We sell mobile robot kits online and need a left and a right geared wheel motor, with wheels, for a robot that steers by the speed of its two driven wheels.
Customers fit the drives at home, often jam them, and send back whatever arrives bent or burns out.

1. Volume: 20,000 pairs a year.
2. The robot weighs up to 20 kg, all of it on these two wheels (100 N each). Wheels are 5 inch (127 mm).
3. Supply is 12 V DC, both directions. Each wheel gives 2.9 N m at 60 rpm in runs of 8 s with rests between, and 9.8 N m at standstill. Driving on level floors goes on without rests.
4. With the power off, the robot stays put on a 10° ramp.
5. A wheel jammed under power must not burn out the motor, which must recover by itself. Our controller gives each motor 35 A at most.
6. The chassis has three pads per drive for M6 screws, tightened to 5 N m. They lie 45.5 mm from the wheel axis, at 90° (straight up), -7° and 187°. The drive bears on them from inboard; the side plate is cut away between and behind them.
7. Room: 25 mm inboard and 55 mm outboard of the pad face, and 130 mm behind the axle. Both motors point to the rear. The tyre stays at least 17 mm outboard of the pad face. Ground clearance is at least 25 mm.
8. The pair weighs at most 1.9 kg.
9. Use is indoors and on paths, with dust and splashes, at 0 to 40 °C.
10. The lead reaches at least 180 mm past the motor and ends in a two-way plug with 6.3 mm blades set as a T. The motors must not disturb the robot's radio.
11. Customers can tell left from right at a glance and change a wheel with a cross-head screwdriver.
12. The packed drives survive a 1 m drop.

## Design

**Getting a motor into 25 mm**

The loads come first. At 2.9 N m a 63.5 mm wheel radius gives 46 N of push, so the pair can push 20 kg up a ramp of about 25°. On a level floor, with rolling resistance at 3 % of the weight, each wheel needs only 100 × 0.03 × 0.0635 = 0.19 N m. The hard cases are the jammed wheel at 9.8 N m and the ramp with the power off.

The room inboard of the pads decides the layout. A motor of the size I need measures 71 mm from its flange to its tail, so it cannot lie in line with the wheel. It has to lie across the axle, pointing to the rear. I could put it parallel to the floor with a bevel and spur train, but that train runs backwards on a ramp and needs a brake as well. A worm turns the corner, makes the whole reduction in one stage and holds by itself.

I take a single-start worm of module 0.7 on an 8.2 mm pitch diameter, with 77 teeth on the wheel. The lead angle is 4.9°, so the gear holds as long as friction exceeds tan 4.9° × cos 20° = 0.08. A two-start worm would waste less power, but at 9.8° it needs 0.16, which greased steel on plastic does not promise.

The worm sits 31.1 mm above the axle, which keeps the motor off the floor. Because both motors must point to the rear, the two drives are mirror images. I confine that to the housing: motor, gears, hub and wheel are the same on both sides, and the cover fits either hand when turned.

**Teeth that survive a jammed wheel**

At stall the worm pushes 9.8 / 0.02705 = 362 N along its axis. Two teeth share it. With the load 1.2 mm above the root and spread over 6 mm of tooth, an acetal tooth of ordinary thickness, 1.5 mm at its root, sees 181 × 1.2 / (6 × 1.5² / 6) = 97 MPa and yields. So I give the plastic tooth 0.35 mm of the steel thread's share. The root grows to 1.84 mm and the stress falls to 64 MPa. At the rated torque it is 19 MPa. But 64 MPa is still close to the yield of cold acetal, and a cold motor can bring 98 MPa, so the worm wheel is made of carbon-filled PEEK. That is far dearer, but it bears over 200 MPa when cold and over 130 MPa at 100 °C. Its stiffer teeth may share the load less evenly, which the stall tests have to show.

Three rubber blocks in the worm wheel soften each start and jam. A steel drive plate reaches into them with three bent dogs and turns the output shaft through a 12 mm hexagon, riveted over. The worm wheel itself turns on the housing's boss, so the mesh's radial forces stay off the output shaft.

**The motor**

The rated point needs 2.9 / 77 = 0.038 N m before losses. With a third of the power getting through the worm, that is 0.11 N m at 4,620 rpm. A two-pole brushed motor with ferrite magnets does this from plain 12 V. The armature has eight slots and eight coils of 20 turns. With an estimated 325 µWb when warm, it gives 320 × 325 µWb / 2π = 0.0166 N m per ampere. Winding, brushes and leads should come to 0.43 Ω when warm, so that at 9 A there are 12 - 9 × 0.43 = 8.1 V left, which means 490 rad/s, or 61 rpm at the wheel. At stall I estimate 27.6 A and 0.40 N m, against 0.38 needed. That margin is thin, and the model's winding misses both figures: its 37 g of 0.5 mm wire are 21 m in two parallel halves, or 21 × 0.0226 / 0.196 / 4 = 0.61 Ω, not the 0.34 Ω this needs. That gives 43 rpm, and 17 A and 0.25 N m at stall. Wire of 0.67 mm would do but overfills the slots, so the core must change too. Then a cold motor pulls harder: with about 370 µWb and all of the controller's 35 A it reaches 0.40 × 35 / 27.6 × 370 / 325 = 0.58 N m, which puts 64 × 0.58 / 0.38 = 98 MPa on the plastic teeth.

The can is also the magnets' yoke. Each flat carries half of the cold flux of about 370 µWb: 185 µWb over 2 × 60 mm is 1.5 T. A 1.5 mm wall would be at 2.1 T and saturate, so the can is drawn from 2 mm steel. The magnets are a high-coercivity grade because customers will reverse at full speed. Glue alone is a poor bet in a dropped parcel, so a dent in the can stops each magnet and two spring clips spread them.

The model's winding, stalled, heats at about 17² × 0.61 / 14 = 13 K per second. A self-resetting breaker in the brush carrier is specified to trip in 3 s at 26 A and 35 s at 9 A, so it leaves a single 8 s run alone. Its time at 17 A has to be asked of the maker. Repeated runs average the 6 A it holds only with rests of 9² × 8 / 6² - 8 = 10 s, which the buyer has to confirm. A capacitor lies across the brushes against radio noise.

The armature runs in a plain sintered bush behind the commutator and a spherical one in the can's tail, which aligns itself. A third bush at the worm's tip only steadies the worm under load. Both shaft ends are domed and push on hard steel pads, and a screw in the worm tube sets the end play.

**Carrying an overhung wheel**

The tyre's middle is 26.7 mm outside the middle of the outer output bush, and the two bushes are 14.2 mm apart. With 100 N of weight and 46 N of push, the outer bush carries 110 × 40.9 / 14.2 = 317 N, or 3.2 MPa on 10 × 10 mm. At 0.03 m/s that suits oiled bronze, and ball bearings would only add diameter. The housing's back wall grows from 2.5 to 4.4 mm round the boss.

The steel hub sits on an 8 mm hexagon. Its barrel reaches back over the boss and keeps splashes off the outer bush. Three M5 screws hold the wheel, each through a steel sleeve. Screws clamping bare polypropylene would loosen as it creeps.

The chassis screws clamp steel as well. At 5 N m an M6 screw pulls about 4.2 kN, so each lug has a moulded-in insert that stands 0.1 mm proud.

**Making and assembling 40,000 drives**

At this volume tools pay for themselves. The housing is moulded in glass-filled PBT, with a slide for the motor side. Can, cover, laminations, retainer and brush holders are press work. The output shaft and inserts are cold headed; the armature shaft and hub are turned. The worm wheel is moulded and then hobbed. The tyre is moulded onto the wheel centre. Bushes, magnets, commutator, brushes, breaker and screws are bought.

The motor is built first: bush, retainer and magnets into the can, then the armature, then the clips, because the armature's core cannot pass their bows. The brush carrier slips over the commutator, and the brushes go in from the side. The whole motor then slides into the housing worm first; the worm is 9.6 mm across and passes the 10 mm bush. Worm wheel, dampers and output shaft follow from the cover side, and a circlip holds the shaft. The cover is crimped over a bead of sealant. A gasket, an O-ring, a grommet and thread locker on the end-play screw close the other openings.

The lead runs along the can under tape, in a black sleeve on the left drive and a grey one on the right. For service the wheel comes off with three screws, which also opens the way to the chassis screws. The crimped gearbox is not meant to be opened, and a drive with worn brushes is replaced whole.

**Check against the brief**

- Volume: processes chosen for it; not costed.
- 100 N per wheel: bush pressure is low at 3.2 MPa; wear and the housing's back wall to be tested.
- 2.9 N m at 60 rpm: missed, with 43 rpm calculated. 9.8 N m at standstill: missed, with 6.4 N m. Core and winding must change to reach 0.34 Ω, which would leave about 5 % in hand at standstill and 1 rpm at 2.9 N m; to be tested. In acetal a warm gear would not bear repeated stalls, nor a cold one the 98 MPa of a cold motor, so the worm wheel is of carbon-filled PEEK, which bears over 130 MPa when warm. Its friction on the worm has to be tested, because the stall torque, the speed at 2.9 N m and the hold on a ramp depend on it. So has the wear on the worm and on the housing's boss, which its carbon fibres can scour.
- Level driving without rests: 0.19 N m needed against an estimated 1 N m; to be tested.
- Holding on a ramp: holds above a friction of 0.08; to be tested with vibration.
- Jammed wheel: missed. A breaker is fitted to save the motor, which is to be tested, but it resets and trips again for as long as the power stays on, so the wheel can start under the fingers that free it. Before release the breaker must change to one that stays open until the controller switches off and then resets by itself. It has to be worked out whether such a breaker fits the carrier's nest, which takes 2.8 x 12 x 7 mm and has no room to grow toward the housing, and whether it still trips in 3 s at 26 A and 35 s at 9 A. The model still has the breaker that resets while the power stays on.
- Current: with the 0.34 Ω winding, 27.6 A calculated at standstill against 35 A when warm, and up to the full 35 A when cold; to be tested. Reversed at full speed, a warm motor would draw (12 + 10.9) / 0.43 = 53 A and a cold one more, so the controller has to brake it to a stop before reversing it, which takes 10.9 / 0.43 = 25 A when warm. From 100 °C down to 0 °C the winding's share falls from 0.34 to about 0.24 Ω, so a cold motor takes about 10.9 / 0.33 = 33 A, too near the controller's 35 A to pass on estimates: the resistances have to be measured, and the buyer asked whether the controller can limit its braking. The plug's blades are rated 25 A, so they run above that until the breaker opens; their maker must allow it, or stronger ones be fitted.
- Pads: met in place. The insert's end face sees about 225 MPa round a 6.6 mm hole in the pad; whether the pad bears that depends on its metal, which the buyer has yet to name.
- Room: met, with 22.7 mm inboard, 46.7 mm outboard to the wheel's screw heads and 116 mm behind the axle. The tyre is 20.1 mm from the pad face and ground clearance is 30.5 mm.
- Mass: about 1.7 kg estimated; to be weighed.
- Dust, splashes and temperature: to be tested.
- Lead and plug: met, with over 200 mm past the motor. Radio: to be tested.
- Left from right: the black and grey sleeves differ, but nothing says which is left, so an L and an R must be moulded into the housings. Wheel change: met, with three cross-recessed screws. The screw heads stand 1.2 mm proud of the wheel's face and can scuff.
- 1 m drop: to be tested. If the overhung wheel suffers, it can be packed beside the drive.

design.py (build123d, millimetres) builds the pieces and their assembly, and ends with product, the parts list, where each made piece names the folder of its shop programs. Its other words: bodies: what moves as one, the first standing still; joins: how the copies of a body hold; joints: a tree, each at 0 in the pose drawn; couples: gears, screws, belts and cables; springs: their two ends; cables: drawn only; order: each copy with the way it comes from, and how far; show: about six seconds of the product at work; stands: false if it is held, hung or bolted down; mounted: what a wall, door or bench holds; part_of: the larger machine; carries: the load of its use; yearly: how many are made in a year; spec: the ratings, loads, sizes and flows of such a product; drives: what moves each axis. Part 1 of 2:

FILE: design.py
"""A left and a right 12 V worm gearmotor, each with a steel hub and a 5 inch wheel.

A unit's frame: Z is the wheel axis, Y points to the worm, X to the worm's tip; the right unit has its wheel at +Z.
A motor's frame: Z is the armature's axis and counts from the mesh toward the tail; Y is the unit's Y.
"""

import functools
import math

from build123d import *


# ---- How the pair lies
TILT = 34.3
TOE = 3.3
SPACING = 102  # between the two worm planes
WHEEL_ANGLES, TREAD_ANGLE = (79, 50), -1.5

DRAFT = 1
CORE_DRAFT = 0.6
SHUT_OFF = 3.5  # the lean of an edge along which the mould's halves shut on each other

RATED_TORQUE, STALL_TORQUE, RATED_RPM = 2.9, 9.8, 60  # N m and rpm at the wheel; the duty is intermittent, in runs of 8 s

# ---- Worm stage: 77 to 1, lead angle 4.9 degrees, so it holds by itself
MODULE = 0.7
TEETH = 77
WORM_D = 8.2
PRESSURE_ANGLE = 20
BACKLASH = 0.1
TOOTH_GAIN = 0.35
LEAD_ANGLE = math.degrees(math.asin(MODULE / WORM_D))
LEAD = math.pi * MODULE / math.cos(math.radians(LEAD_ANGLE))
GEAR_R = TEETH * LEAD / (2 * math.pi)
CENTRES = GEAR_R + WORM_D / 2
WORM_TIP_R, WORM_ROOT_R = WORM_D / 2 + MODULE, WORM_D / 2 - 1.25 * MODULE
WORM_GAP = LEAD / 2 + TOOTH_GAIN - 2.5 * MODULE * math.tan(math.radians(PRESSURE_ANGLE))  # at the root
WORM_HALF = 10

# ---- Housing
DRUM_R = 32.3
RIM_R = 32.15
RIM_Z, RIM_SEAT_Z = -12.6, -8.4
BACK_Z = 7.8
CROWN_R, CROWN_Z = 12, 9.7  # the back wall thickens to 4.4 round the boss, which carries the overhung wheel
CHAMBER_R, CHAMBER_Z = 29.5, 5.3
RELIEF_R, RELIEF_Z, RELIEF_SLOPE = 33.9, -7.8, 14  # room for the cover's skirt
BOSS_R, BOSS_IN, BOSS_OUT, BOSS_ROOT = 9.5, -5.6, 18.6, 1
GLAND_D, GLAND_W, LIP_D = 13.2, 2.7, 10.3  # squeezes an O-ring 10 x 2 by a fifth
TUBE_TIP, TUBE_TIP_R, TUBE_STEP, TUBE_R, NECK_R = -29.5, 6.3, 3, 7.4, 8.7
WORM_BORE_R, WORM_BORE_END = 5.3, -13.9
FIN_T = 3
LUG_CIRCLE_R, LUG_ANGLES, LUG_R, LUG_T = 45.5, (-7, 90, 187), 6.4, 7.4
ARM_ROOT_X, ARM_ROOT_Y, GUSSET_Z, ARM_WALL = 28, (-13, 4.5), -6, 2
RIDGE_Z, RIDGE_EDGE = (-6, 4.5), 2.5
RIDGE = [(-5, 53), (-24.5, 59.6)]  # its crest, from the lug to the knee
HOOD = [(-7.5, 37), (-7.5, 50), (-18.5, 56.8), (-24.5, 50.5), (-24.5, 37)]
HOOD_Z = -14.5  # the hood's facet toward the can is at 65 degrees to the ridge
HOOD_POCKET = [(-9.6, 41), (-9.6, 48.8), (-18.1, 54.1), (-22, 50), (-22, 41)]
BOX_R, BOX_W, BOX_FRONT = 20.5, 30, 23
SCREW_BOSS_W, SCREW_BOSS_L, SCREW_BOSS_FRONT = 28, 55.4, 33
FLANGE_W, FLANGE_L, FLANGE_R, FLANGE_FRONT, CAN_START = 30.3, 58, 4, 39.5, 45
SCREW_PATTERN = (20, 48)
SCREW_PILOT_D, SCREW_PILOT_DEPTH, SCREW_RELIEF = 2.9, 9.5, (3.7, 0.6)
LAND_D, LAND_H = 5.6, 1.15  # the can's flange seats on four lands and squeezes the gasket by 23 %
MOUTH = CAN_START - LAND_H
ROOM_R, ROOM_W, ROOM_FRONT = 18.5, 25.8, 25.2
CHANNEL_W, CHANNEL_L, CHANNEL_FRONT, SLOT_W, SLOT_FRONT = 11.4, 52, 35.2, 5, 23.6
WIRE_WAY = [(10.6, 16), (5, 24.4)]  # one side of the flare that leads the wires past the upper brush
CRIMP_ANGLES, CRIMP_W, CRIMP_Z, CRIMP_DEPTH = (30, 90, 210, 330), 5, -10.6, 0.8
WORM_CRIMP = CRIMP_ANGLES[1]
CRIMP_PLAY = 0.15  # beside a tab's root; its groove widens from there
RIM_EDGE = 1.3  # the rim's chamfer holds the cover's sealant
INSERT_D, INSERT_THREAD, INSERT_SINK = 8.2, 6, 0.7  # M6 for the chassis
INSERT_COLLAR, INSERT_PROUD = (10, 2.4), 0.1  # moulded in by a knurled collar; the chassis bears on the steel
END_PLAY_THREAD = 5

# ---- Cover
COVER_T, COVER_CORNER, COVER_EDGE = 0.8, 2, -8.6
COVER_Z = RIM_Z - COVER_T
FIELDS, FIELD_ANGLE, FIELD_R, FIELD_RIB, FIELD_CORNER, FIELD_DEPTH = 6, 54, 27.8, 6.2, 2.6, 1.1
DISH_R, DISH_DEPTH, DIMPLE_R, DIMPLE_DEPTH = 4.6, 0.5, 2.4, 1.7
EMBOSS_SLOPE = 45

# ---- Can
GASKET_T, GASKET_HOLE_D = 1.5, 5.9
GASKET_WINDOW = [(13.25, -13.4), (13.25, 13.4), (8, 18.6), (-8, 18.6)]  # one half
CAN_R, CAN_W, CAN_CORNER, CAN_ROOT = 20, 29.4, 3.2, 0.8
CAN_T = 2  # the wall is the magnets' yoke: each flat carries half of a pole's flux
CAN_END, POCKET_END, POCKET_D = 109.6, 116, 7.2
DENT_R, DENT_DEPTH, DENT_START, DENT_EDGE = 3, 1.8, 98.35, CAN_ROOT + CAN_T  # a dent in each curved side stops a magnet
STAKE, STAKE_DEPTH, STAKE_AT = (4.4, 2), 0.5, 50  # a stake in each flat keeps a magnet clip in
CAN_HOLE_D = 4
LEAD_Y, WIRE_D, WIRE_X = 23.2, 2.4, 1.65
LEAD_HOLE = (8.6, 4.6)
MAGNET_R, MAGNET_W, MAGNET_EDGE, MAGNET_START, MAGNET_L, GLUE_GAP = 12.7, 24.8, 29, 54.8, 42, 0.05  # the edges are radial, at that angle
CLIP_D, CLIP_LEG, CLIP_AT, CLIP_KINK, CLIP_KINK_R, CLIP_TIP, CLIP_FREE = 1.2, 40.7, 57.4, 15, 3, 5.5, 5
CLIP_X = CAN_W / 2 - CAN_T - CLIP_D / 2
CLIP_BITE = 0.1  # the legs are drawn this far into the magnets, which the bow spreads with 12 N
CLIP_HALF = CLIP_X * math.tan(math.radians(MAGNET_EDGE)) - (CLIP_D / 2 - CLIP_BITE) / math.cos(math.radians(MAGNET_EDGE))

# ---- Bought bushes: bore, outside, length
# The middle bush and the spherical tail bush carry the armature; the tip bush has more play, and only steadies the loaded worm.
TIP_BUSH, MID_BUSH, TAIL_BUSH, OUTPUT_BUSH = (5, 9, 4), (10, 14, 10), (4, 9, 6), (10, 14, 10)
TIP_BUSH_AT, MID_BUSH_AT, OUTER_BUSH_AT = -20, 20, BOSS_OUT - OUTPUT_BUSH[2]
POCKET_MOUTH_R = CAN_ROOT + CAN_T  # the tail bush swivels on this radius
TAIL_BUSH_AT = CAN_END + CAN_ROOT - math.sqrt((TAIL_BUSH[1] / 2 + POCKET_MOUTH_R) ** 2 - (POCKET_D / 2 + POCKET_MOUTH_R) ** 2)
LIP_Z = BOSS_IN + OUTPUT_BUSH[2]
BUSH_PRESS = 0.03  # each seat is this much tighter than the bush's own oversize makes it: 0.5 % of strain in all
RUNNING_PLAY, TIP_PLAY = 0.03, 0.1
PAD_D, PAD_T = 5.5, 0.8  # hard, greased discs: the shaft's domed ends push on them with 360 N at stall
TAIL_PAD_AT = POCKET_END - CAN_T - PAD_T
END_PLAY, END_PLAY_RANGE, END_PLAY_SCREW_L = 0.1, 0.5, 8
SPACER = (7.6, 13, 2)  # keeps the middle bush's oil off the commutator

# ---- Retainer of the tail bush: four fingers, drawn 0.6 into the sphere, seat it with 18 N or more
RETAINER_T, RETAINER_Z, RETAINER_BEND, RETAINER_PILOT = 0.4, 104.4, 1.6, (2, 12)
FINGERS, FINGER_R, FINGER_W = 4, (3.6, 9.5), 2.4
FOOT_X, FOOT_W, FOOT_GAP = 11, 5, 1
CLAW_BITE, CLAW_Y, CLAW_ANGLES, DENT_RELIEF = 0.1, 11.5, (56, 71), (4.5, 15.8)

# ---- Armature
SHAFT_TIP, SHAFT_END = TIP_BUSH_AT - END_PLAY_RANGE, TAIL_PAD_AT - END_PLAY / 2
TIP_PAD_AT = SHAFT_TIP - END_PLAY / 2 - PAD_T
DOME_R = 12  # both ends: 1,200 MPa at the rated torque, 1,900 at stall
WORM_NECK_D, TIP_JOURNAL_END, JOURNAL_START, JOURNAL_END = 6.2, -11.6, 14, 30.5
PRESS, PLAIN_PRESS = 0.08, 0.04  # over the crests of a knurl, and on a plain seat
ROTOR_R, SLOTS, SHEET_T, SHEETS, STACK_START = 12.2, 8, 0.5, 68, 59.5
STACK_END = STACK_START + SHEETS * SHEET_T
SLOT = [(5.8, 0.9), (10.3, 2.75), (11.2, 0.8), (13, 0.8)]  # half a slot: radius, half width
LOCKS, LOCK_R, LOCK_D, LOCK_H, PEG_L = 4, 5.1, 1.2, 0.25, 1.4  # half-sheared pegs lock the sheets together; two holes clock the insulators
INSULATOR_R, INSULATOR_T, INSULATOR_BORE, SLEEVE_D, SLEEVE_L = 12, 1, 7.5, 9.4, 8
COIL_R, COIL_H, LINER_T = 11.2, 7, 0.15
COMMUTATOR_D, COMMUTATOR_BORE, COMMUTATOR_L, HOOK_D, HOOK_L = 13, 7.5, 14, 14.4, 2.5
COMMUTATOR_AT = JOURNAL_END + SPACER[2]
COMMUTATOR_END = COMMUTATOR_AT + COMMUTATOR_L
SHOULDER_D, SEAT_D, LEAD_IN_D, LEAD_IN_END = 7.4, 6.5, 6.4, 101.4  # the shaft steps down toward the tail, so each part slides freely to its own seat

# ---- Brush gear
CARRIER_R, CARRIER_W, CARRIER_T, CARRIER_HOLE_R = 21.6, 26.4, 1.5, 7.6
PILOT_PRESS, PILOT_H, PILOT_WALL = 0.07, 6.5, 1.3  # the carrier is tight in the housing and in the can, and centres the can without play
CARRIER_FACE = MOUTH - CARRIER_T
BRUSH, BRUSH_PLAY, BRUSH_PIN, BRAID_Y = (5, 7, 6), 0.1, (3, 1), 12.3
BRUSH_BACK, BRUSH_AT = COMMUTATOR_D / 2 + BRUSH[1], CARRIER_FACE - BRUSH_PLAY - BRUSH[2] / 2
SPRING_WIRE, SPRING_D, SPRING_COILS, SPRING_FREE, SPRING_L = 0.35, 4, 10, 13.5, 6  # 2 N on a new brush, 1.2 N after 3 mm of wear
GUIDE_WALL, GUIDE_Y, GUIDE_H = 1.5, (7.5, 20.2), BRUSH[2] + 2 * BRUSH_PLAY
GUIDE_X = BRUSH[0] / 2 + BRUSH_PLAY + GUIDE_WALL
HOLDER_T, HOLDER_BEND, HOLDER_Y, HOLDER_LIP, BRAID_SLOT = 0.5, 0.5, (8, 17.8), 6, (1.6, 13.4)
HOLDER_Z = CARRIER_FACE - GUIDE_H - HOLDER_T
EAR, EAR_R, EAR_HOLE_D, EAR_PILOT_D = (-5.7, 13), 2.4, 2.4, 1.8
BREAKER, CAPACITOR, PART_X, LEG_L = (2.8, 12, 7), (2.5, 7.2, 6.5), 10.1, 3
BREAKER_PITCH, CAPACITOR_PITCH = 8, 5
GROMMET_W, GROMMET_Y, GROMMET_SQUEEZE = 12.8, 20.4, 0.15

# ---- Output
GEAR_W, GEAR_WEB, GEAR_RIM_R, GEAR_SKIRT_R, GEAR_HUB_R, GEAR_RIB = 9, 2, 24.2, 26, 11.6, 2.4
DAMPERS, DAMPER_Z, DAMPER_HOLE_D, DAMPER_HOLE_ANGLE = 3, -5.5, 4, 30
PLATE_T, PLATE_R, PLATE_Z, PLATE_BEND = 2.5, 23.3, -9.9, 2.5
GEAR_LOW, GEAR_HIGH, GEAR_BORE_R = PLATE_Z + PLATE_T + 0.25, CHAMBER_Z - 0.2, BOSS_R + 0.1
DOG_R, DOG_Z, DOG_GAP, DOG_PLAY = (13.5, 21.5), 1.5, 2.6, 0.3
SHIM = (10, 16, 0.5)
COLLAR_D, COLLAR_T, RIVET_D, RIVET_T = 15, 1.2, 14.4, 0.6
DRIVE_AF, DRIVE_PLAY = 12, 0.1  # a hexagon, upset tight in the drive plate: 165 MPa on its flats at stall
COLLAR_END = PLATE_Z + PLATE_T + COLLAR_T
CIRCLIP_AT, GROOVE_D, GROOVE_W = BOSS_OUT + SHIM[2] + 0.1, 9.6, 1.1  # DIN 471, 10 x 1
HEX_AF, HEX_PLAY, HEX_START, OUTPUT_END, HUB_THREAD, HUB_THREAD_DEPTH = 8, 0.12, 31, 45.5, 4, 13
HUB_D, HUB_START, HUB_FLANGE_D, HUB_FLANGE_Z, HUB_FACE = 23, 10.2, 40, 36, 41.5
HUB_SKIRT_D, HUB_SKIRT_END, HUB_PILOT_D, HUB_END = 20, 21.5, 14, 46
WHEEL_SCREWS, WHEEL_SCREW_R, WHEEL_THREAD = 3, 15.5, 5

# ---- Wheel
WHEEL_R, WHEEL_W, WHEEL_OUT = 63.5, 25.4, 53
WHEEL_IN, WHEEL_MID = WHEEL_OUT - WHEEL_W, WHEEL_OUT - WHEEL_W / 2
CENTRE_R, WHEEL_WALL, WHEEL_RIB, CENTRE_HOLE_D, SCREW_SINK = 52, 2.7, 1.7, 10, 2.5
PANELS, PANEL_R, PANEL_ANGLE, PANEL_DEPTH = 5, (23.5, 46.3), 46, 0.6
DISC_T, SEAT_RING_Z, SLEEVE_GRIP = 3.5, 38.5, 3
WHEEL_SLEEVE = (5.3, 7, WHEEL_OUT - SCREW_SINK - HUB_FACE)  # steel sleeves take the screws' clamp and drive the wheel
CORE_R, CORE_W = 59, 20  # the ring that the tyre is moulded round
RIBS, GROOVE_WIDTH, GROOVE_DEPTH, TYRE_EDGE = 40, 3.4, 1.1, 0.9

# ---- Lead
TAPE_START, TAPE_W, TAPE_T = 89.2, 17, 0.25
LEAD_SLEEVE, LEAD_SLEEVE_T, LEAD_SLEEVE_START = (8.4, 4.8), 0.4, 50
LEAD_SLEEVE_Y = CAN_R + LEAD_SLEEVE[1] / 2

# Each free lead lies in a loop, given in its motor's frame: the sleeve, the bare wires, then the plug's place, axis and width.
LEFT_LEAD = dict(sleeve=[(4, 22, 118), (10, 13, 133), (9, 5, 147), (1, 3, 155), (-13, 7, 156), (-27, 15, 148), (-31, 19, 136), (-26, 20, 122), (-14, 18, 115),
                         (2, 13, 116), (17, 7, 125), (20, 7, 139), (13, 15, 150)],
                 wires=[(-2, 20, 153), (-12, 14, 150)], plug=(-19, 7, 140), axis=(-7, -4, -6), width=(-6, 0, 7))
RIGHT_LEAD = dict(sleeve=[(-3, 20, 120), (0, 18, 133), (8, 15, 146), (23, 13, 154), (34, 17, 148), (34, 23, 137), (27, 23, 127), (18, 19, 121), (7, 13, 117),
                          (-5, 11, 120), (-12, 21, 133), (-7, 30, 143)],
                  wires=[(1, 33, 147), (24, 21, 146)], plug=(34, 14, 136), axis=(7, -4, -5), width=(6, 2, 7))
PLUG_L, PLUG_BACK, PLUG_WALL, BLADE, BLADE_X, BARREL_D = 25, 11, 1, (6.3, 0.8), (-4.5, 4.5), 3.6
PLUG_RIB = (1.2, 9)

# ---- Screws: diameter, length, head's diameter and height
CAN_SCREW, BRUSH_SCREW = (3.5, 10, 7, 2.3), (2.2, 5, 3.9, 1.6)  # thread-forming, for plastics
HUB_SCREW, WHEEL_SCREW = (HUB_THREAD, 10, 8, 3.1), (WHEEL_THREAD, 14, 9.5, 3.7)  # ISO 7045

BOTTOM = (Align.CENTER, Align.CENTER, Align.MIN)
MOTOR = Pos(0, CENTRES, 0) * Rot(0, -90, 0)  # the motor's frame in the unit's


# ---------------------------------------------------------------- sketches and bodies that several pieces use
def polar(r, degrees):
    return r * math.cos(math.radians(degrees)), r * math.sin(math.radians(degrees))


def lean(height, degrees=DRAFT):
    return abs(height) * math.tan(math.radians(degrees))


def outline(points, corner=0, plane=Plane.XY):
    """A polygon; a third number in a point is the radius of that corner."""
    flat = [p[:2] for p in points]
    turn = sum(a[0] * b[1] - b[0] * a[1] for a, b in zip(flat, flat[1:] + flat[:1]))
    with BuildSketch(plane) as sketch:
        Polygon(*(flat if turn > 0 else flat[::-1]), align=None)
        for p in points:
            if radius := p[2] if len(p) > 2 else corner:
                fillet(sketch.vertices().sort_by_distance((*p[:2], 0))[0], radius)
    return sketch.sketch


def turned(points):
    """The body of revolution about Z of a half section (radius, z)."""
    with BuildPart() as body:
        revolve(outline(points, plane=Plane.XZ), Axis.Z)
    return body.part


def oval(r, width, corner=0, z=0):
    """A circle with two flats: the section of the can."""
    with BuildSketch(Plane.XY.offset(z)) as sketch:
        with BuildLine():
            x, y = width / 2, math.sqrt(r**2 - (width / 2) ** 2)
            ThreePointArc((x, y), (0, r), (-x, y))
            Line((-x, y), (-x, -y))
            ThreePointArc((-x, -y), (0, -r), (x, -y))
            Line((x, -y), (x, y))
        make_face()
        if corner:
            fillet(sketch.vertices(), corner)
    return sketch.sketch


def crowned(width, y0, y1, corner, z):
    """A rounded rectangle whose two ends fall away from the parting at x = 0."""
    x, fall = width / 2, lean(width / 2)
    return outline([(x, y0 + fall, corner), (x, y1 - fall, corner), (0, y1), (-x, y1 - fall, corner), (-x, y0 + fall, corner), (0, y0)], plane=Plane.XY.offset(z))


def toothed(tooth, count, start, z):
    """A face of like teeth round Z. tooth: its lines and arcs, each as two or three points (radius, degrees)."""
    draw = {2: Edge.make_line, 3: Edge.make_three_point_arc}
    return Face(Wire([draw[len(edge)](*[(*polar(r, start + k * 360 / count + a), z) for r, a in edge]) for k in range(count) for edge in tooth]))


def drafted(sketch, *heights):
    """A sketch on the parting plane, raised with draft to each of the heights."""
    with BuildPart() as body:
        for height in heights:
            extrude(sketch, height, taper=DRAFT)
    return body.part


def block(section, front, shoulder=0):
    """A motor section, drawn from the mouth to a front face that has draft to both sides of the parting."""
    with BuildPart() as body:
        extrude(section, front - section.bounding_box().min.Z)
        if shoulder:
            fillet(body.edges().group_by(Axis.Z)[0], shoulder)
        roof = [(0, front + 0.01), (20, front + 0.01 + lean(20)), (20, 0), (-20, 0), (-20, front + 0.01 + lean(20))]
        extrude(outline(roof, plane=Plane.XZ.offset(40)), -80, mode=Mode.SUBTRACT)
    return body.part


def ring(bore, outside, length, edge=0):
    with BuildPart() as body:
        Cylinder(outside / 2, length, align=BOTTOM)
        Cylinder(bore / 2, length, align=BOTTOM, mode=Mode.SUBTRACT)
        if edge:
            chamfer(body.edges().filter_by(GeomType.CIRCLE), edge)
    return body.part


def screw_places():
    return [(i * SCREW_PATTERN[0] / 2, j * SCREW_PATTERN[1] / 2) for j in (1, -1) for i in (1, -1)]


def lug_places():
    return [polar(LUG_CIRCLE_R, angle) for angle in LUG_ANGLES]


def insert_collar():
    """Half section of the collar by which an insert is anchored in the middle of its lug."""
    low, high, r = (LUG_T - INSERT_COLLAR[1]) / 2, (LUG_T + INSERT_COLLAR[1]) / 2, INSERT_COLLAR[0] / 2
    return [(INSERT_D / 2, low), (r - 0.2, low), (r, low + 0.2), (r, high - 0.2), (r - 0.2, high), (INSERT_D / 2, high)]


# ---------------------------------------------------------------- gear housing
def lug_arm(angle):
    """An end lug on its arm: two gussets toward the cover, and a pocket between them."""
    x, y = polar(LUG_CIRCLE_R, angle)
    way, (low, high) = math.copysign(1, x), ARM_ROOT_Y
    with BuildSketch() as plan:
        with Locations((x, y)):
            Circle(LUG_R)
        add(outline([(x + way * 1.2, y + LUG_R - 0.2), (way * ARM_ROOT_X, high), (way * ARM_ROOT_X, low), (x + way * 0.4, y - LUG_R + 0.1)]))
    with BuildPart() as arm:
        add(drafted(plan.sketch, LUG_T, GUSSET_Z))
        slope = [(x + way * 9, 0), (x + way, 0), (way * (DRUM_R + 1), GUSSET_Z - 0.2), (x + way * 9, GUSSET_Z - 1)]
        extrude(outline(slope, plane=Plane.XZ), 30, both=True, mode=Mode.SUBTRACT)
        add(arm_pocket(angle), mode=Mode.SUBTRACT)
    return arm.part


def arm_pocket(angle, spare=0):
    x, y = polar(LUG_CIRCLE_R, angle)
    way, (low, high) = math.copysign(1, x), ARM_ROOT_Y
    half = LUG_R - ARM_WALL + spare
    plan = [(way * 26, low + ARM_WALL - spare), (x, y - half), (x, y + half), (way * 26, high - ARM_WALL + spare)]
    with BuildPart() as pocket:
        extrude(outline(plan, plane=Plane.XY.offset(-7)), 7 + LUG_T - 2.5 + spare, taper=DRAFT)
        with Locations((x, y, 0)):
            Cone(LUG_R - 0.4 - spare, LUG_R - spare, 6, align=BOTTOM, mode=Mode.SUBTRACT)
    return pocket.part


def lands():
    with BuildPart() as body:
        with Locations([(x, y, MOUTH) for x, y in screw_places()]):
            Cylinder(LAND_D / 2, LAND_H, align=BOTTOM)
    return body.part


@functools.cache
def housing_body():
    """The right housing as the two mould halves form it, before the slide's core hollows the motor side."""
    top = CENTRES + FLANGE_L / 2
    with BuildPart() as ridge:
        crest = [*RIDGE, (-MOUTH + 2, top - 0.3), (-MOUTH + 2, 40), (RIDGE[0][0], 37)]
        add(drafted(outline(crest), RIDGE_Z[0], RIDGE_Z[1] - 1))
        fillet(ridge.edges().group_by(Axis.Z)[-1].sort_by(Axis.Y)[-1], RIDGE_EDGE)
        add(drafted(outline([(2, 37), (2, LUG_CIRCLE_R + 5), (RIDGE[0][0] - 2, RIDGE[0][1] + 0.3), (RIDGE[0][0] - 2, 37)]), RIDGE_Z[1] - 1.3))
    with BuildPart() as motor_side:
        tube = [(0, TUBE_TIP), (TUBE_TIP_R, TUBE_TIP + 0.15, 0.8), (TUBE_R, TUBE_STEP), (NECK_R - 0.3, TUBE_STEP + 0.4), (NECK_R, BOX_FRONT + 1), (0, BOX_FRONT + 1)]
        add(turned(tube))
        add(block(oval(BOX_R, BOX_W, z=FLANGE_FRONT + 1), BOX_FRONT, 2.5))
        add(block(crowned(SCREW_BOSS_W, -SCREW_BOSS_L / 2, SCREW_BOSS_L / 2, 3, FLANGE_FRONT + 1), SCREW_BOSS_FRONT))
        add(block(crowned(CHANNEL_W + 3.6, -SCREW_BOSS_L / 2 + 0.4, 0, 1, FLANGE_FRONT + 1), BOX_FRONT + 4))
        add(block(crowned(FLANGE_W, -FLANGE_L / 2, FLANGE_L / 2, FLANGE_R, MOUTH), FLANGE_FRONT))
        add(lands())
    with BuildPart() as housing:
        add(MOTOR * motor_side.part)
        add(ridge.part)
        add(drafted(outline(HOOD, 0.8), HOOD_Z))
        add(drafted(outline([(-TUBE_TIP - 0.4, 35), (-TUBE_TIP - 0.4, 38.6), (3, LUG_CIRCLE_R + 5.3), (0, 35)]), FIN_T))
        with BuildSketch() as worm_lug:
            with Locations((0, LUG_CIRCLE_R)):
                Circle(LUG_R)
            with Locations((0, LUG_CIRCLE_R - 7)):
                Rectangle(8, 10)
        add(drafted(worm_lug.sketch, LUG_T))
        for angle in LUG_ANGLES[::2]:
            add(lug_arm(angle))
        add(drafted(outline([(-MOUTH + 0.4, -0.2), (-ARM_ROOT_X, 3), (-ARM_ROOT_X, 6), (-MOUTH + 0.4, 6)]), LUG_T - 0.4))

        # gear chamber: the motor side is cut back round the cover and behind the back wall
        add(turned([(0, RELIEF_Z), (RELIEF_R, RELIEF_Z), (RELIEF_R + lean(9, RELIEF_SLOPE), RELIEF_Z - 9), (0, RELIEF_Z - 9)]), mode=Mode.SUBTRACT)
        add(turned([(0, RELIEF_Z), (CHAMBER_R + 0.3, RELIEF_Z), (CHAMBER_R + 0.3 + lean(25), 17), (0, 17)]), mode=Mode.SUBTRACT)
        add(turned([(0, CROWN_Z), (CROWN_R, CROWN_Z), (DRUM_R - lean(BACK_Z), BACK_Z, 1.5), (DRUM_R, 0), (RIM_R, RIM_SEAT_Z),
                    (RIM_R, RIM_Z + RIM_EDGE), (RIM_R - RIM_EDGE, RIM_Z), (CHAMBER_R + 0.15, RIM_Z), (CHAMBER_R - 0.15, CHAMBER_Z, 0.8), (0, CHAMBER_Z)]))

        # output boss: a bush from each end against a shoulder; between them a lip and the O-ring's gland
        add(turned([(0, BOSS_IN), (BOSS_R - 0.5, BOSS_IN), (BOSS_R - lean(CHAMBER_Z - BOSS_IN, CORE_DRAFT), BOSS_IN + 0.4), (BOSS_R, CHAMBER_Z, BOSS_ROOT / 2), (CROWN_R - 1, CHAMBER_Z),
                    (CROWN_R - 1, CROWN_Z), (BOSS_R, CROWN_Z, BOSS_ROOT), (BOSS_R - lean(BOSS_OUT - CROWN_Z), BOSS_OUT, 0.5), (0, BOSS_OUT)]))
        seat_r, gland, lead_in = (OUTPUT_BUSH[1] - BUSH_PRESS) / 2, OUTER_BUSH_AT - GLAND_W, 2.5
        add(turned([(0, BOSS_IN), (seat_r + 0.25, BOSS_IN), (seat_r, BOSS_IN + lead_in), (seat_r, LIP_Z), (LIP_D / 2, LIP_Z),
                    (LIP_D / 2 + 0.05, gland), (GLAND_D / 2 - lean(GLAND_W / 2), gland), (GLAND_D / 2 + lean(GLAND_W / 2), OUTER_BUSH_AT), (seat_r, OUTER_BUSH_AT),
                    (seat_r, BOSS_OUT - lead_in), (seat_r + 0.25, BOSS_OUT), (0, BOSS_OUT)]), mode=Mode.SUBTRACT)

        add(hood_pocket(), mode=Mode.SUBTRACT)
        for angle in CRIMP_ANGLES:
            add(crimp_groove(angle), mode=Mode.SUBTRACT)
        with Locations(lug_places()):
            add(turned([(0, -LUG_T), (INSERT_D / 2, -LUG_T), *insert_collar(), (INSERT_D / 2, LUG_T + 1), (0, LUG_T + 1)]), mode=Mode.SUBTRACT)
    return housing.part


def hood_pocket(spare=0):
    """Cores out the ridge and the hood from the wheel's side."""
    with BuildPart() as pocket:
        with BuildSketch(Plane.XY.offset(RIDGE_Z[1])):
            add(outline(HOOD_POCKET, 1))
            if spare:
                offset(amount=spare)
        extrude(amount=HOOD_Z + 2 - spare - RIDGE_Z[1], taper=DRAFT)
    return pocket.part


def crimp_groove(angle):
    """A groove along the drum, or a short notch beside the worm's tube; a tab of the cover is bent in behind its end."""
    def section(z):
        flare = lean(min(z, 0) - CRIMP_Z, SHUT_OFF) + lean(max(z, 0), CORE_DRAFT)  # the sides lean more up to the parting
        floor, back, half = RIM_R - CRIMP_DEPTH - 0.1 - lean(z - CRIMP_Z, CORE_DRAFT), DRUM_R + 0.4 + flare, CRIMP_W / 2 + CRIMP_PLAY + flare
        return outline([(floor, -half), (back, -half), (back, half), (floor, half)], plane=Plane.XY.offset(z).rotated((0, 0, angle)))
    with BuildPart() as groove:
        loft([section(z) for z in ((CRIMP_Z, RIM_SEAT_Z) if angle == WORM_CRIMP else (CRIMP_Z, 0, BACK_Z + 1))], ruled=True)
    return groove.part


@functools.cache
def motor_room():
    """What the slide's core forms, in the unit's frame: the mouth, the wire channel, the bush seats and the worm's bore."""
    mid_end, tip_end = MID_BUSH_AT + MID_BUSH[2], TIP_BUSH_AT + TIP_BUSH[2]
    mid_r, tip_r = ((bush[1] - BUSH_PRESS) / 2 for bush in (MID_BUSH, TIP_BUSH))
    with BuildPart() as room:
        extrude(oval(ROOM_R, ROOM_W, 1, MOUTH), ROOM_FRONT - MOUTH, taper=CORE_DRAFT)
        extrude(outline([(x * CHANNEL_W / 2, y * CHANNEL_L / 2) for x, y in ((1, 1), (-1, 1), (-1, -1), (1, -1))], 1, Plane.XY.offset(MOUTH)), CHANNEL_FRONT - MOUTH, taper=CORE_DRAFT)
        extrude(oval(ROOM_R + 1.8, ROOM_W - 1.8, 1, MOUTH), CHANNEL_FRONT - MOUTH, taper=CORE_DRAFT)
        extrude(outline([*WIRE_WAY, *[(-x, y) for x, y in WIRE_WAY[::-1]]], plane=Plane.XY.offset(MOUTH)), CHANNEL_FRONT - MOUTH, taper=CORE_DRAFT)
        slot = [(-3.8, CHANNEL_L / 2 - 0.5), (SLOT_W - 3.5, CHANNEL_L / 2 - 0.5), (SLOT_W - 3.5, ROOM_R - 4), (-3.8, ROOM_R - 4)]
        extrude(outline(slot, 1, Plane.XY.offset(MOUTH)), SLOT_FRONT - MOUTH, taper=CORE_DRAFT)
        extrude(outline([(-5, 0), (5, 0), (5, -CHANNEL_L / 2 + 1), (-5, -CHANNEL_L / 2 + 1)], 1, Plane.XY.offset(MOUTH)), ROOM_FRONT + 1 - MOUTH, taper=CORE_DRAFT)
        wall = [(0, -20), (RELIEF_R + 1.8 + lean(RELIEF_Z + 20, RELIEF_SLOPE), -20), (RELIEF_R + 1.4, RELIEF_Z + 1.8), (DRUM_R - 0.2, RELIEF_Z + 5.5), (DRUM_R - 0.2, 20), (0, 20)]
        add(MOTOR.inverse() * turned(wall), mode=Mode.SUBTRACT)
        add(turned([(0, ROOM_FRONT - 1), (mid_r + 2.6, ROOM_FRONT - 1), (mid_r + 2.3, mid_end + 0.5), (0, mid_end + 0.5)]), mode=Mode.SUBTRACT)
        add(turned([(0, mid_end + 1), (mid_r + 0.5, mid_end + 1), (mid_r + 0.5, mid_end + 0.5), (mid_r, mid_end), (mid_r, MID_BUSH_AT),
                    (WORM_BORE_R + 0.15, MID_BUSH_AT), (WORM_BORE_R - 0.2, WORM_BORE_END), (tip_r + 0.15, WORM_BORE_END), (tip_r, tip_end), (tip_r, TIP_BUSH_AT),
                    (PAD_D / 2 + 0.15, TIP_BUSH_AT), (PAD_D / 2 + 0.15, TIP_PAD_AT - END_PLAY_RANGE), (0, TIP_PAD_AT - END_PLAY_RANGE)]))
        lips = [(x * WORM_BORE_R, y) for x, y in ((1, 0), (-1, 0), (-1, -3.1), (1, -3.1))]  # squares off the window's edges
        extrude(outline(lips, plane=Plane.XY.offset(mid_end)), -WORM_HALF - 1 - mid_end, taper=CORE_DRAFT / 2)
        extrude(oval(CARRIER_R - PLAIN_PRESS / 2, CARRIER_W - PLAIN_PRESS, 1, MOUTH), -CARRIER_T)
        with Locations((0, FLANGE_L / 2, CARRIER_FACE)):
            Box(GROMMET_W, 2 * (FLANGE_L / 2 - GROMMET_Y), CARRIER_T, align=BOTTOM)
        for d, depth in ((SCREW_PILOT_D, SCREW_PILOT_DEPTH), SCREW_RELIEF):
            with Locations([(x, y, CAN_START - depth) for x, y in screw_places()]):
                Cylinder(d / 2, depth, align=BOTTOM)
    return MOTOR * room.part


@functools.cache
def make_right_housing():
    with BuildPart() as housing:
        add(housing_body())
        add(motor_room(), mode=Mode.SUBTRACT)
        with Locations(MOTOR * Pos(0, 0, TUBE_TIP - 1)):  # M5 for the end-play screw
            Cylinder(END_PLAY_THREAD / 2, TIP_PAD_AT - TUBE_TIP + 1, align=BOTTOM, mode=Mode.SUBTRACT)
    return housing.part


def make_left_housing():
    with BuildPart() as housing:
        add(mirror(make_right_housing(), Plane.XY, mode=Mode.PRIVATE))
    return housing.part


def make_insert():
    """Its countersunk end is on the cover's side, its flat end faces the chassis."""
    r, bore, low, high = INSERT_D / 2, INSERT_THREAD / 2, -INSERT_PROUD, LUG_T + INSERT_PROUD
    with BuildPart() as insert:
        add(turned([(bore, low + INSERT_SINK), (bore + INSERT_SINK, low), (r, low), *insert_collar(), (r, high), (bore, high)]))
    return insert.part


def make_sealant():
    """The bead between the rim's chamfer and the corner of the cover."""
    with BuildPart() as bead:
        add(turned([(RIM_R - RIM_EDGE, RIM_Z), (RIM_R, RIM_Z, COVER_CORNER - COVER_T), (RIM_R, RIM_Z + RIM_EDGE)]))
    return bead.part


def cover_form(inset):
    """All that lies within the cover's outer face (inset 0) or its inner face (inset COVER_T)."""
    face, r = COVER_Z + inset, RIM_R + COVER_T - inset
    grow = inset * math.tan(math.radians(EMBOSS_SLOPE / 2))
    with BuildSketch(Plane.XY.offset(face)) as fields:
        Circle(FIELD_R + grow)
        with PolarLocations(0, FIELDS // 2, FIELD_ANGLE + 180 / FIELDS, 180):
            Rectangle(4 * FIELD_R, FIELD_RIB - 2 * grow, mode=Mode.SUBTRACT)
        fillet(fields.vertices(), FIELD_CORNER + grow)
    with BuildPart() as form:
        add(turned([(0, face + DIMPLE_DEPTH), (DIMPLE_R + grow - DIMPLE_DEPTH + DISH_DEPTH, face + DIMPLE_DEPTH), (DIMPLE_R + grow, face + DISH_DEPTH),
                    (DISH_R + grow - DISH_DEPTH, face + DISH_DEPTH), (DISH_R + grow, face), (r, face, COVER_CORNER - inset), (r, COVER_EDGE), (0, COVER_EDGE)]))
        for field in fields.sketch.faces():
            extrude(field if field.normal_at().Z > 0 else -field, FIELD_DEPTH, taper=EMBOSS_SLOPE, mode=Mode.SUBTRACT)
    return form.part


def cover_blank():
    """The cover before its tabs are bent in."""
    with BuildPart() as cover:
        add(cover_form(0))
        add(cover_form(COVER_T), mode=Mode.SUBTRACT)
    return cover.part


def make_cover():
    span = math.degrees(CRIMP_W / RIM_R)
    outer, inner = RIM_R + COVER_T, RIM_R - CRIMP_DEPTH + 0.1
    skirt = [(RIM_R - 1, CRIMP_Z), (outer + 1, CRIMP_Z), (outer + 1, COVER_EDGE), (RIM_R - 1, COVER_EDGE)]
    tab = [(RIM_R, CRIMP_Z), (outer, CRIMP_Z), (inner + COVER_T, COVER_EDGE), (inner, COVER_EDGE)]
    with BuildPart() as cover:
        add(cover_blank())
        for angle in CRIMP_ANGLES:
            side = Plane.XZ.rotated((0, 0, angle - span / 2))
            revolve(outline(skirt, plane=side), Axis.Z, span, mode=Mode.SUBTRACT)
            revolve(outline(tab, plane=side), Axis.Z, span)
    return cover.part


# ---------------------------------------------------------------- stator
def can_form(inset):
    """All that lies within the can's outer face (inset 0) or its inner face (inset CAN_T), on a plate."""
    flange, end, tip = CAN_START + CAN_T - inset, CAN_END - inset, POCKET_END - inset
    with BuildPart() as form:
        with Locations((0, 0, flange)):
            Box(80, 100, 10, align=(Align.CENTER, Align.CENTER, Align.MAX))
        extrude(oval(CAN_R - inset, CAN_W - 2 * inset, CAN_CORNER - inset, flange), end - flange)
        fillet(form.edges().filter_by_position(Axis.Z, end, end), CAN_CORNER - 0.2 - inset)
        fillet([e for e in form.edges().filter_by_position(Axis.Z, flange, flange) if e.length < 60], CAN_ROOT + inset)
        r = POCKET_D / 2 + CAN_T - inset
        add(turned([(0, end - 1), (r + 3, end - 1), (r + 3, end), (r, end, CAN_ROOT + inset), (r, tip, CAN_ROOT + CAN_T - inset), (0, tip)]))
        r, start, edge = DENT_R + inset, DENT_START - inset, DENT_EDGE - inset
        with PolarLocations(CAN_R + DENT_R - DENT_DEPTH, 2, 90):
            add(turned([(0, start), (r, start, CAN_ROOT + inset), (r, end + 0.02, edge), (r + edge + 1, end + 0.02), (r + edge + 1, end + 1), (0, end + 1)]), mode=Mode.SUBTRACT)
    return form.part


def flange_sketch(z, hole):
    """The outline and holes that the can's flange and the gasket share."""
    with BuildSketch(Plane.XY.offset(z)) as sketch:
        RectangleRounded(FLANGE_W, FLANGE_L, FLANGE_R)
        with Locations(screw_places()):
            Circle(hole / 2, mode=Mode.SUBTRACT)
        with Locations((0, LEAD_Y)):
            SlotOverall(*LEAD_HOLE, mode=Mode.SUBTRACT)
    return sketch.sketch


def can_blank():
    """The can before its flats are staked."""
    with BuildPart() as can:
        add(can_form(0))
        add(can_form(CAN_T), mode=Mode.SUBTRACT)
        extrude(flange_sketch(CAN_START, CAN_HOLE_D), POCKET_END, mode=Mode.INTERSECT)
    return can.part


def make_can():
    with BuildPart() as can:
        add(can_blank())
        for way in (1, -1):
            for x, mode in ((CAN_W / 2 - CAN_T, Mode.ADD), (CAN_W / 2, Mode.SUBTRACT)):
                with BuildSketch(Plane((way * x, 0, STAKE_AT), (0, 1, 0), (-way, 0, 0))):
                    Rectangle(*STAKE)
                extrude(amount=STAKE_DEPTH, taper=EMBOSS_SLOPE, mode=mode)
    return can.part


def retainer_quarter():
    """A quarter of the retainer's outline: its claws bite into the can's wall, and it passes the magnet's stop."""
    return [(CAN_W / 2 - CAN_T + CLAW_BITE, CLAW_Y), *[polar(CAN_R - CAN_T + CLAW_BITE, angle) for angle in CLAW_ANGLES], DENT_RELIEF]


def retainer_outline():
    half = [*retainer_quarter(), *[(-x, y) for x, y in retainer_quarter()[::-1]]]
    return [(way * x, way * y, RETAINER_T) for way in (1, -1) for x, y in half]


def finger_window():
    """The retainer's opening, with a finger on each diagonal."""
    finger = [(FINGER_R[1], -FINGER_W / 2), (FINGER_R[0], -FINGER_W / 2), (FINGER_R[0], FINGER_W / 2), (FINGER_R[1], FINGER_W / 2)]
    return [(*polar(math.hypot(u, v), math.degrees(math.atan2(v, u)) + (k + 0.5) * 360 / FINGERS), RETAINER_T) for k in range(FINGERS) for u, v in finger]


def foot_window():
    """The notch in the retainer from which a foot is bent."""
    root, half = FOOT_X - 2 * RETAINER_T - RETAINER_BEND, FOOT_W / 2 + FOOT_GAP
    return [(root, -half), (CAN_W / 2 + 1, -half), (CAN_W / 2 + 1, half), (root, half)]


def make_bush_retainer():
    """It is pushed down the can until its two feet stand on the floor."""
    t, root, floor = RETAINER_T, foot_window()[0][0] - 1, CAN_END - CAN_T
    foot = [(root, RETAINER_Z), (FOOT_X, RETAINER_Z, RETAINER_BEND + t), (FOOT_X, floor), (FOOT_X - t, floor), (FOOT_X - t, RETAINER_Z + t, RETAINER_BEND), (root, RETAINER_Z + t)]
    with BuildPart() as retainer:
        with BuildSketch(Plane.XY.offset(RETAINER_Z)):
            add(outline(retainer_outline()))
            add(outline(finger_window()), mode=Mode.SUBTRACT)
            with PolarLocations(0, 2):
                add(outline(foot_window()), mode=Mode.SUBTRACT)
            with Locations((0, RETAINER_PILOT[1])):
                Circle(RETAINER_PILOT[0] / 2, mode=Mode.SUBTRACT)
        extrude(amount=t)
        with PolarLocations(0, 2):
            add(extrude(outline(foot, plane=Plane.XZ), FOOT_W / 2, both=True, mode=Mode.PRIVATE))
    return retainer.part


def make_tail_bush():
    bore, sphere, length = TAIL_BUSH
    with BuildPart() as bush:
        Sphere(sphere / 2)
        add(Pos(0, 0, -length / 2) * ring(bore, sphere + 2, length, 0.3), mode=Mode.INTERSECT)
    return bush.part


def gasket_window():
    return [(way * x, way * y, 2) for way in (1, -1) for x, y in GASKET_WINDOW]


def make_gasket():
    with BuildPart() as gasket:
        extrude(flange_sketch(0, GASKET_HOLE_D), GASKET_T)
        extrude(outline(gasket_window()), GASKET_T, mode=Mode.SUBTRACT)
    return gasket.part


def make_magnet():
    with BuildPart() as magnet:
        with BuildSketch():
            Circle(CAN_R - CAN_T - GLUE_GAP)
            Circle(MAGNET_R, mode=Mode.SUBTRACT)
            x, y = polar(MAGNET_W / 2 / math.cos(math.radians(MAGNET_EDGE)), MAGNET_EDGE)
            add(outline([(0, 0), (x, y), (x, CAN_R), (-x, CAN_R), (-x, y)]), mode=Mode.INTERSECT)
        extrude(amount=MAGNET_L)
        chamfer([e for e in magnet.edges().filter_by(GeomType.CIRCLE) if e.radius > MAGNET_R + 1], 0.5)
    return magnet.part


def make_magnet_clip():
    """A hairpin that spreads the magnets against the can. Its tips, bent inward as a lead-in, stand on the bush retainer; the can is staked behind its bow."""
    across, along = polar(CLIP_KINK_R, CLIP_KINK)
    kink = (CLIP_HALF - CLIP_KINK_R + across, CLIP_LEG + along)
    tip = [a + b for a, b in zip(kink, polar(CLIP_TIP, 90 + CLIP_KINK))]
    with BuildPart() as clip:
        with BuildLine(Plane.YZ) as path:
            ThreePointArc((CLIP_HALF, 0), (0, -CLIP_HALF), (-CLIP_HALF, 0))
            for way in (1, -1):
                leg = Line((way * CLIP_HALF, 0), (way * CLIP_HALF, CLIP_LEG))
                TangentArc(leg @ 1, (way * kink[0], kink[1]), tangent=leg % 1)
                Line((way * kink[0], kink[1]), (way * tip[0], tip[1]))
        with BuildSketch(Plane(path.wire() @ 0, z_dir=path.wire() % 0)):
            Circle(CLIP_D / 2)
        sweep(path=path.wire())
    return clip.part


def make_spacer():
    with BuildPart() as spacer:
        add(ring(*SPACER))
    return spacer.part


def make_thrust_pad():
    with BuildPart() as pad:
        Cylinder(PAD_D / 2, PAD_T, align=BOTTOM)
    return pad.part


# ---------------------------------------------------------------- armature
def journals():
    """The ground diameters of the armature shaft, each with its two ends."""
    return [(TIP_BUSH[0] - TIP_PLAY, SHAFT_TIP, TIP_JOURNAL_END), (MID_BUSH[0] - RUNNING_PLAY, JOURNAL_START + 2, JOURNAL_END),
            (COMMUTATOR_BORE + PLAIN_PRESS, JOURNAL_END, COMMUTATOR_END), (TAIL_BUSH[0] - RUNNING_PLAY, LEAD_IN_END + 1.2, SHAFT_END)]


def dome(r):
    """How far a domed end has fallen away at that radius."""
    return DOME_R - math.sqrt(DOME_R**2 - r**2)


def shaft_profile(stock=0):
    """The armature shaft's half section between its two domes; stock is left on the journals for grinding."""
    tip, mid, bars, tail = (d / 2 + stock for d, _, _ in journals())
    neck, shoulder, seat, lead_in, flank = WORM_NECK_D / 2, SHOULDER_D / 2, (SEAT_D + PRESS) / 2, LEAD_IN_D / 2, 1.2
    front, back = SHAFT_TIP + dome(tip - 0.4), SHAFT_END - dome(tail - 0.4)
    return [(tip - 0.4, front), (tip, front + 0.4), (tip, TIP_JOURNAL_END), (neck, TIP_JOURNAL_END + 0.7), (WORM_TIP_R, -WORM_HALF), (WORM_TIP_R, WORM_HALF - 2),
            (neck, WORM_HALF + flank), (neck, JOURNAL_START), (mid, JOURNAL_START + 2), (mid, JOURNAL_END), (bars, JOURNAL_END), (bars, COMMUTATOR_END),
            (shoulder, COMMUTATOR_END + 0.5), (shoulder, STACK_START), (seat, STACK_START), (seat, STACK_END), (lead_in, STACK_END + 0.5), (lead_in, LEAD_IN_END),
            (tail, LEAD_IN_END + 1.2), (tail, back - 0.4), (tail - 0.4, back)]


def make_armature_shaft():
    """The worm is right-handed; at the mesh a thread points at the wheel."""
    flare = (WORM_TIP_R + 0.3 - WORM_ROOT_R) * math.tan(math.radians(PRESSURE_ANGLE))
    gap = [(WORM_ROOT_R, -WORM_GAP / 2), (WORM_TIP_R + 0.3, -WORM_GAP / 2 - flare), (WORM_TIP_R + 0.3, WORM_GAP / 2 + flare), (WORM_ROOT_R, WORM_GAP / 2)]
    with BuildPart() as one_turn:
        with BuildLine() as path:
            Helix(LEAD, LEAD, WORM_D / 2)
        sweep(outline(gap, plane=Plane.XZ), path.wire(), is_frenet=True)
    with BuildPart() as shaft:
        with BuildSketch(Plane.XZ):
            with BuildLine():
                profile = shaft_profile()
                TangentArc((0, SHAFT_TIP), profile[0], tangent=(1, 0))
                Polyline(*profile)
                TangentArc((0, SHAFT_END), profile[-1], tangent=(1, 0))
                Line((0, SHAFT_END), (0, SHAFT_TIP))
            make_face()
        revolve(axis=Axis.Z)
        for turn in range(-6, 6):
            add(Pos(0, 0, turn * LEAD) * Rot(0, 0, 90) * one_turn.part, mode=Mode.SUBTRACT)
    return shaft.part


def slot_points():
    return [*SLOT, *[(u, -v) for u, v in SLOT[::-1]]]


def star(r, bore):
    with BuildSketch() as sketch:
        Circle(r)
        Circle(bore / 2, mode=Mode.SUBTRACT)
        with PolarLocations(0, SLOTS, 180 / SLOTS):
            add(outline(slot_points(), 0.3), mode=Mode.SUBTRACT)
    return sketch.sketch


def lock_places():
    return [polar(LOCK_R, (k + 0.5) * 360 / LOCKS) for k in range(LOCKS)]


def peg_places():
    return [(0, LOCK_R), (0, -LOCK_R)]


def make_lamination():
    with BuildPart() as lamination:
        extrude(star(ROTOR_R, SEAT_D), SHEET_T)
        with Locations(peg_places()):
            Cylinder(LOCK_D / 2, SHEET_T, align=BOTTOM, mode=Mode.SUBTRACT)
        with Locations(lock_places()):
            Cylinder(LOCK_D / 2, SHEET_T + LOCK_H, align=BOTTOM)
            Cylinder(LOCK_D / 2, LOCK_H, align=BOTTOM, mode=Mode.SUBTRACT)
    return lamination.part


def make_insulator():
    with BuildPart() as insulator:
        extrude(star(INSULATOR_R, INSULATOR_BORE), INSULATOR_T)
        add(turned([(INSULATOR_BORE / 2, 0), (SLEEVE_D / 2, 0), (SLEEVE_D / 2 - lean(SLEEVE_L, CORE_DRAFT), SLEEVE_L), (INSULATOR_BORE / 2, SLEEVE_L)]))
        with Locations(lock_places()):
            Cylinder(LOCK_D / 2 + 0.1, LOCK_H + 0.05, align=BOTTOM, mode=Mode.SUBTRACT)
        with Locations(peg_places()):
            r = (LOCK_D + PLAIN_PRESS) / 2
            add(turned([(0, 0), (r, 0), (r, 0.2 - PEG_L), (r - 0.2, -PEG_L), (0, -PEG_L)]))
    return insulator.part

def make_slot_liner():
    """A strip of film, folded to the slot's wall and open at its mouth."""
    wall = [*SLOT[:-1], *[(u, -v) for u, v in SLOT[-2::-1]]]
    with BuildSketch() as hollow:
        add(outline(wall, 0.3))
        offset(amount=-LINER_T)
    with BuildPart() as liner:
        with BuildSketch():
            add(outline(wall, 0.3))
            add(hollow.sketch, mode=Mode.SUBTRACT)
            with Locations((SLOT[-2][0], 0)):
                Rectangle(2, 2 * SLOT[-1][1] + 0.6, mode=Mode.SUBTRACT)
        extrude(amount=STACK_END - STACK_START + 2 * INSULATOR_T)
    return liner.part


def make_winding():
    """Eight lap coils of 20 turns, each in two opposite slots: the bundles in the slots, the two heads, and the leads to the hooks."""
    start, end, hooks, eye = STACK_START - INSULATOR_T, STACK_END + INSULATOR_T, COMMUTATOR_END, SLEEVE_D / 2 + 0.2
    bundle = [(6, 0.75), (10.2, 2.5), (10.9, 0.9), (10.9, -0.9), (10.2, -2.5), (6, -0.75)]
    with BuildPart() as winding:
        with BuildSketch(Plane.XY.offset(start)):
            with PolarLocations(0, SLOTS, 180 / SLOTS):
                add(outline(bundle, 0.4))
        extrude(amount=end - start)
        for z, way in ((start, -1), (end, 1)):
            add(turned([(eye, z), (COIL_R, z), (COIL_R, z + way * COIL_H, 4.5), (eye, z + way * COIL_H, 1.5)]))
        with BuildSketch(Plane.XY.offset(hooks)):
            with PolarLocations(HOOK_D / 2 - 0.6, SLOTS):
                Circle(0.55)
        extrude(amount=start - COIL_H + 2 - hooks)
    return winding.part


def make_commutator():
    with BuildPart() as commutator:
        add(ring(COMMUTATOR_BORE, COMMUTATOR_D, COMMUTATOR_L))
        with BuildSketch():
            with PolarLocations(COMMUTATOR_D / 2, SLOTS, 180 / SLOTS):
                Rectangle(2, 0.4)
        extrude(amount=COMMUTATOR_L, mode=Mode.SUBTRACT)
        with BuildSketch(Plane.XY.offset(COMMUTATOR_L)):
            with PolarLocations(HOOK_D / 2 - 0.8, SLOTS):
                Rectangle(1.5, 1.6)
        extrude(amount=-HOOK_L)
    return commutator.part


# ---------------------------------------------------------------- brush gear
def pilots():
    """Four thin walls on the carrier, which stand in the corners of the can."""
    def section(grow, z):
        return oval(CAN_R - CAN_T + grow, CAN_W - 2 * CAN_T + 2 * grow, CAN_CORNER - CAN_T + max(grow, -1), z)
    top, draft = MOUTH + PILOT_H, lean(PILOT_H, CORE_DRAFT)
    with BuildPart() as walls:
        loft([section(PILOT_PRESS, MOUTH), section(PILOT_PRESS - draft, top)], ruled=True)
        loft([section(-PILOT_WALL, MOUTH), section(draft - PILOT_WALL, top)], ruled=True, mode=Mode.SUBTRACT)
        for window in ((14, 2 * CAN_R), (CAN_W, 17)):
            with BuildSketch(Plane.XY.offset(MOUTH)):
                Rectangle(*window)
            extrude(amount=PILOT_H, taper=-CORE_DRAFT, mode=Mode.SUBTRACT)
    return walls.part


def make_brush_carrier():
    with BuildPart() as carrier:
        extrude(oval(CARRIER_R, CARRIER_W, 1, CARRIER_FACE), CARRIER_T)
        chamfer(carrier.edges().group_by(Axis.Z)[0], 0.3)
        with Locations((0, GROMMET_Y, CARRIER_FACE)):
            Box(GROMMET_W, 10, CARRIER_T, align=(Align.CENTER, Align.MIN, Align.MIN), mode=Mode.SUBTRACT)
        with BuildSketch(Plane.XY.offset(CARRIER_FACE)):  # nests for breaker and capacitor
            for x, part in ((PART_X, BREAKER), (-PART_X, CAPACITOR)):
                with Locations((x, 0)):
                    Rectangle(part[0] + 2.2, part[1] + 2.2)
                    Rectangle(part[0] + 0.2, part[1] + 0.2, mode=Mode.SUBTRACT)
        extrude(amount=-2.5)
        with BuildSketch(Plane.XY.offset(CARRIER_FACE)):  # two walls guide each brush
            with GridLocations(2 * GUIDE_X - GUIDE_WALL, sum(GUIDE_Y), 2, 2):
                Rectangle(GUIDE_WALL, GUIDE_Y[1] - GUIDE_Y[0])
        extrude(amount=-GUIDE_H, taper=CORE_DRAFT)
        with Locations([(way * EAR[0], way * EAR[1], CARRIER_FACE - GUIDE_H) for way in (1, -1)]):  # a boss for each holder, joined to the wall
            Cone(EAR_R - lean(GUIDE_H, CORE_DRAFT), EAR_R, GUIDE_H, align=BOTTOM)
        add(pilots())
        with Locations([(way * EAR[0], way * EAR[1], HOLDER_Z) for way in (1, -1)]):
            Cylinder(EAR_PILOT_D / 2, MOUTH - HOLDER_Z, align=BOTTOM, mode=Mode.SUBTRACT)
        with Locations((0, 0, MOUTH)):
            Cylinder(CARRIER_HOLE_R, 10, mode=Mode.SUBTRACT)
    return carrier.part


def holder_outline(end):
    """The brush holder's lid, with its ear and the slot for the braid; its neck runs on to end."""
    (low, high), neck, slot, ear, corner = HOLDER_Y, BRUSH[0] / 2, BRAID_SLOT[0] / 2, EAR[0] - EAR_R, 0.4
    return [(slot, low), (GUIDE_X, low, corner), (GUIDE_X, high), (neck, high, corner), (neck, end), (-neck, end), (-neck, high, corner), (-GUIDE_X, high),
            (-GUIDE_X, EAR[1] + EAR_R, corner), (ear, EAR[1] + EAR_R, 2), (ear, EAR[1] - EAR_R, 2), (-GUIDE_X, EAR[1] - EAR_R, corner), (-GUIDE_X, low, corner),
            (-slot, low), (-slot, BRAID_SLOT[1], 0.7), (slot, BRAID_SLOT[1], 0.7)]


def make_brush_holder():
    """A brass lid over the brush's guide. Its lip stands between the two walls and seats the spring; the braid and the wires are joined to it."""
    t, r, seat = HOLDER_T, HOLDER_BEND, BRUSH_BACK + SPRING_L
    root = seat - r - 0.5
    lip = [(root, HOLDER_Z), (seat + t, HOLDER_Z, r + t), (seat + t, HOLDER_Z + HOLDER_LIP), (seat, HOLDER_Z + HOLDER_LIP), (seat, HOLDER_Z + t, r), (root, HOLDER_Z + t)]
    with BuildPart() as holder:
        with BuildSketch(Plane.XY.offset(HOLDER_Z)):
            add(outline(holder_outline(root)))
            with Locations(EAR):
                Circle(EAR_HOLE_D / 2, mode=Mode.SUBTRACT)
        extrude(amount=t)
        extrude(outline(lip, plane=Plane.YZ), BRUSH[0] / 2, both=True)
    return holder.part


def make_brush_spring():
    with BuildPart() as spring:
        add(ring(SPRING_D - 2 * SPRING_WIRE, SPRING_D, SPRING_L))
    return spring.part


def make_brush():
    with BuildPart() as brush:
        with Locations((0, BRUSH_BACK, BRUSH_AT)):
            Box(BRUSH[0], BRUSH[1] + 1, BRUSH[2], align=(Align.CENTER, Align.MAX, Align.CENTER))
            Cylinder(BRUSH_PIN[0] / 2, 2 * BRUSH_PIN[1], rotation=(90, 0, 0))
        Cylinder(COMMUTATOR_D / 2, MOUTH, align=BOTTOM, mode=Mode.SUBTRACT)
    return brush.part


def leaded_part(size, leg, pitch):
    with BuildPart() as part:
        Box(*size, align=(Align.CENTER, Align.CENTER, Align.MAX))
        with Locations([(0, way * pitch / 2, -size[2]) for way in (1, -1)]):
            Box(*leg, LEG_L, align=(Align.CENTER, Align.CENTER, Align.MAX))
    return part.part


def make_breaker():
    return leaded_part(BREAKER, (0.5, 2.4), BREAKER_PITCH)


def make_capacitor():
    return leaded_part(CAPACITOR, (0.6, 0.6), CAPACITOR_PITCH)


def make_grommet():
    """As moulded: larger than its seat and tighter than the wires, so that it seals and grips them."""
    more = GROMMET_SQUEEZE
    with BuildPart() as grommet:
        with Locations((0, GROMMET_Y, CARRIER_FACE)):
            Box(GROMMET_W + 2 * more, FLANGE_L / 2 - 0.2 - GROMMET_Y, CARRIER_T + more, align=(Align.CENTER, Align.MIN, Align.MIN))
        with BuildSketch(Plane.XY.offset(MOUTH)):
            with Locations((0, LEAD_Y)):
                SlotOverall(*(size + 2 * more for size in LEAD_HOLE))
        extrude(amount=LAND_H + CAN_T + 0.4)
        with Locations([(way * WIRE_X, LEAD_Y, MOUTH) for way in (1, -1)]):
            Cylinder(WIRE_D / 2 - more, 10, mode=Mode.SUBTRACT)
    return grommet.part


# ---------------------------------------------------------------- output
def gap_angle(z):
    """Where the worm wheel's first gap lies at height z; it starts on +X at the lower face."""
    return math.degrees((z + GEAR_W / 2) * math.tan(math.radians(LEAD_ANGLE)) / GEAR_R)
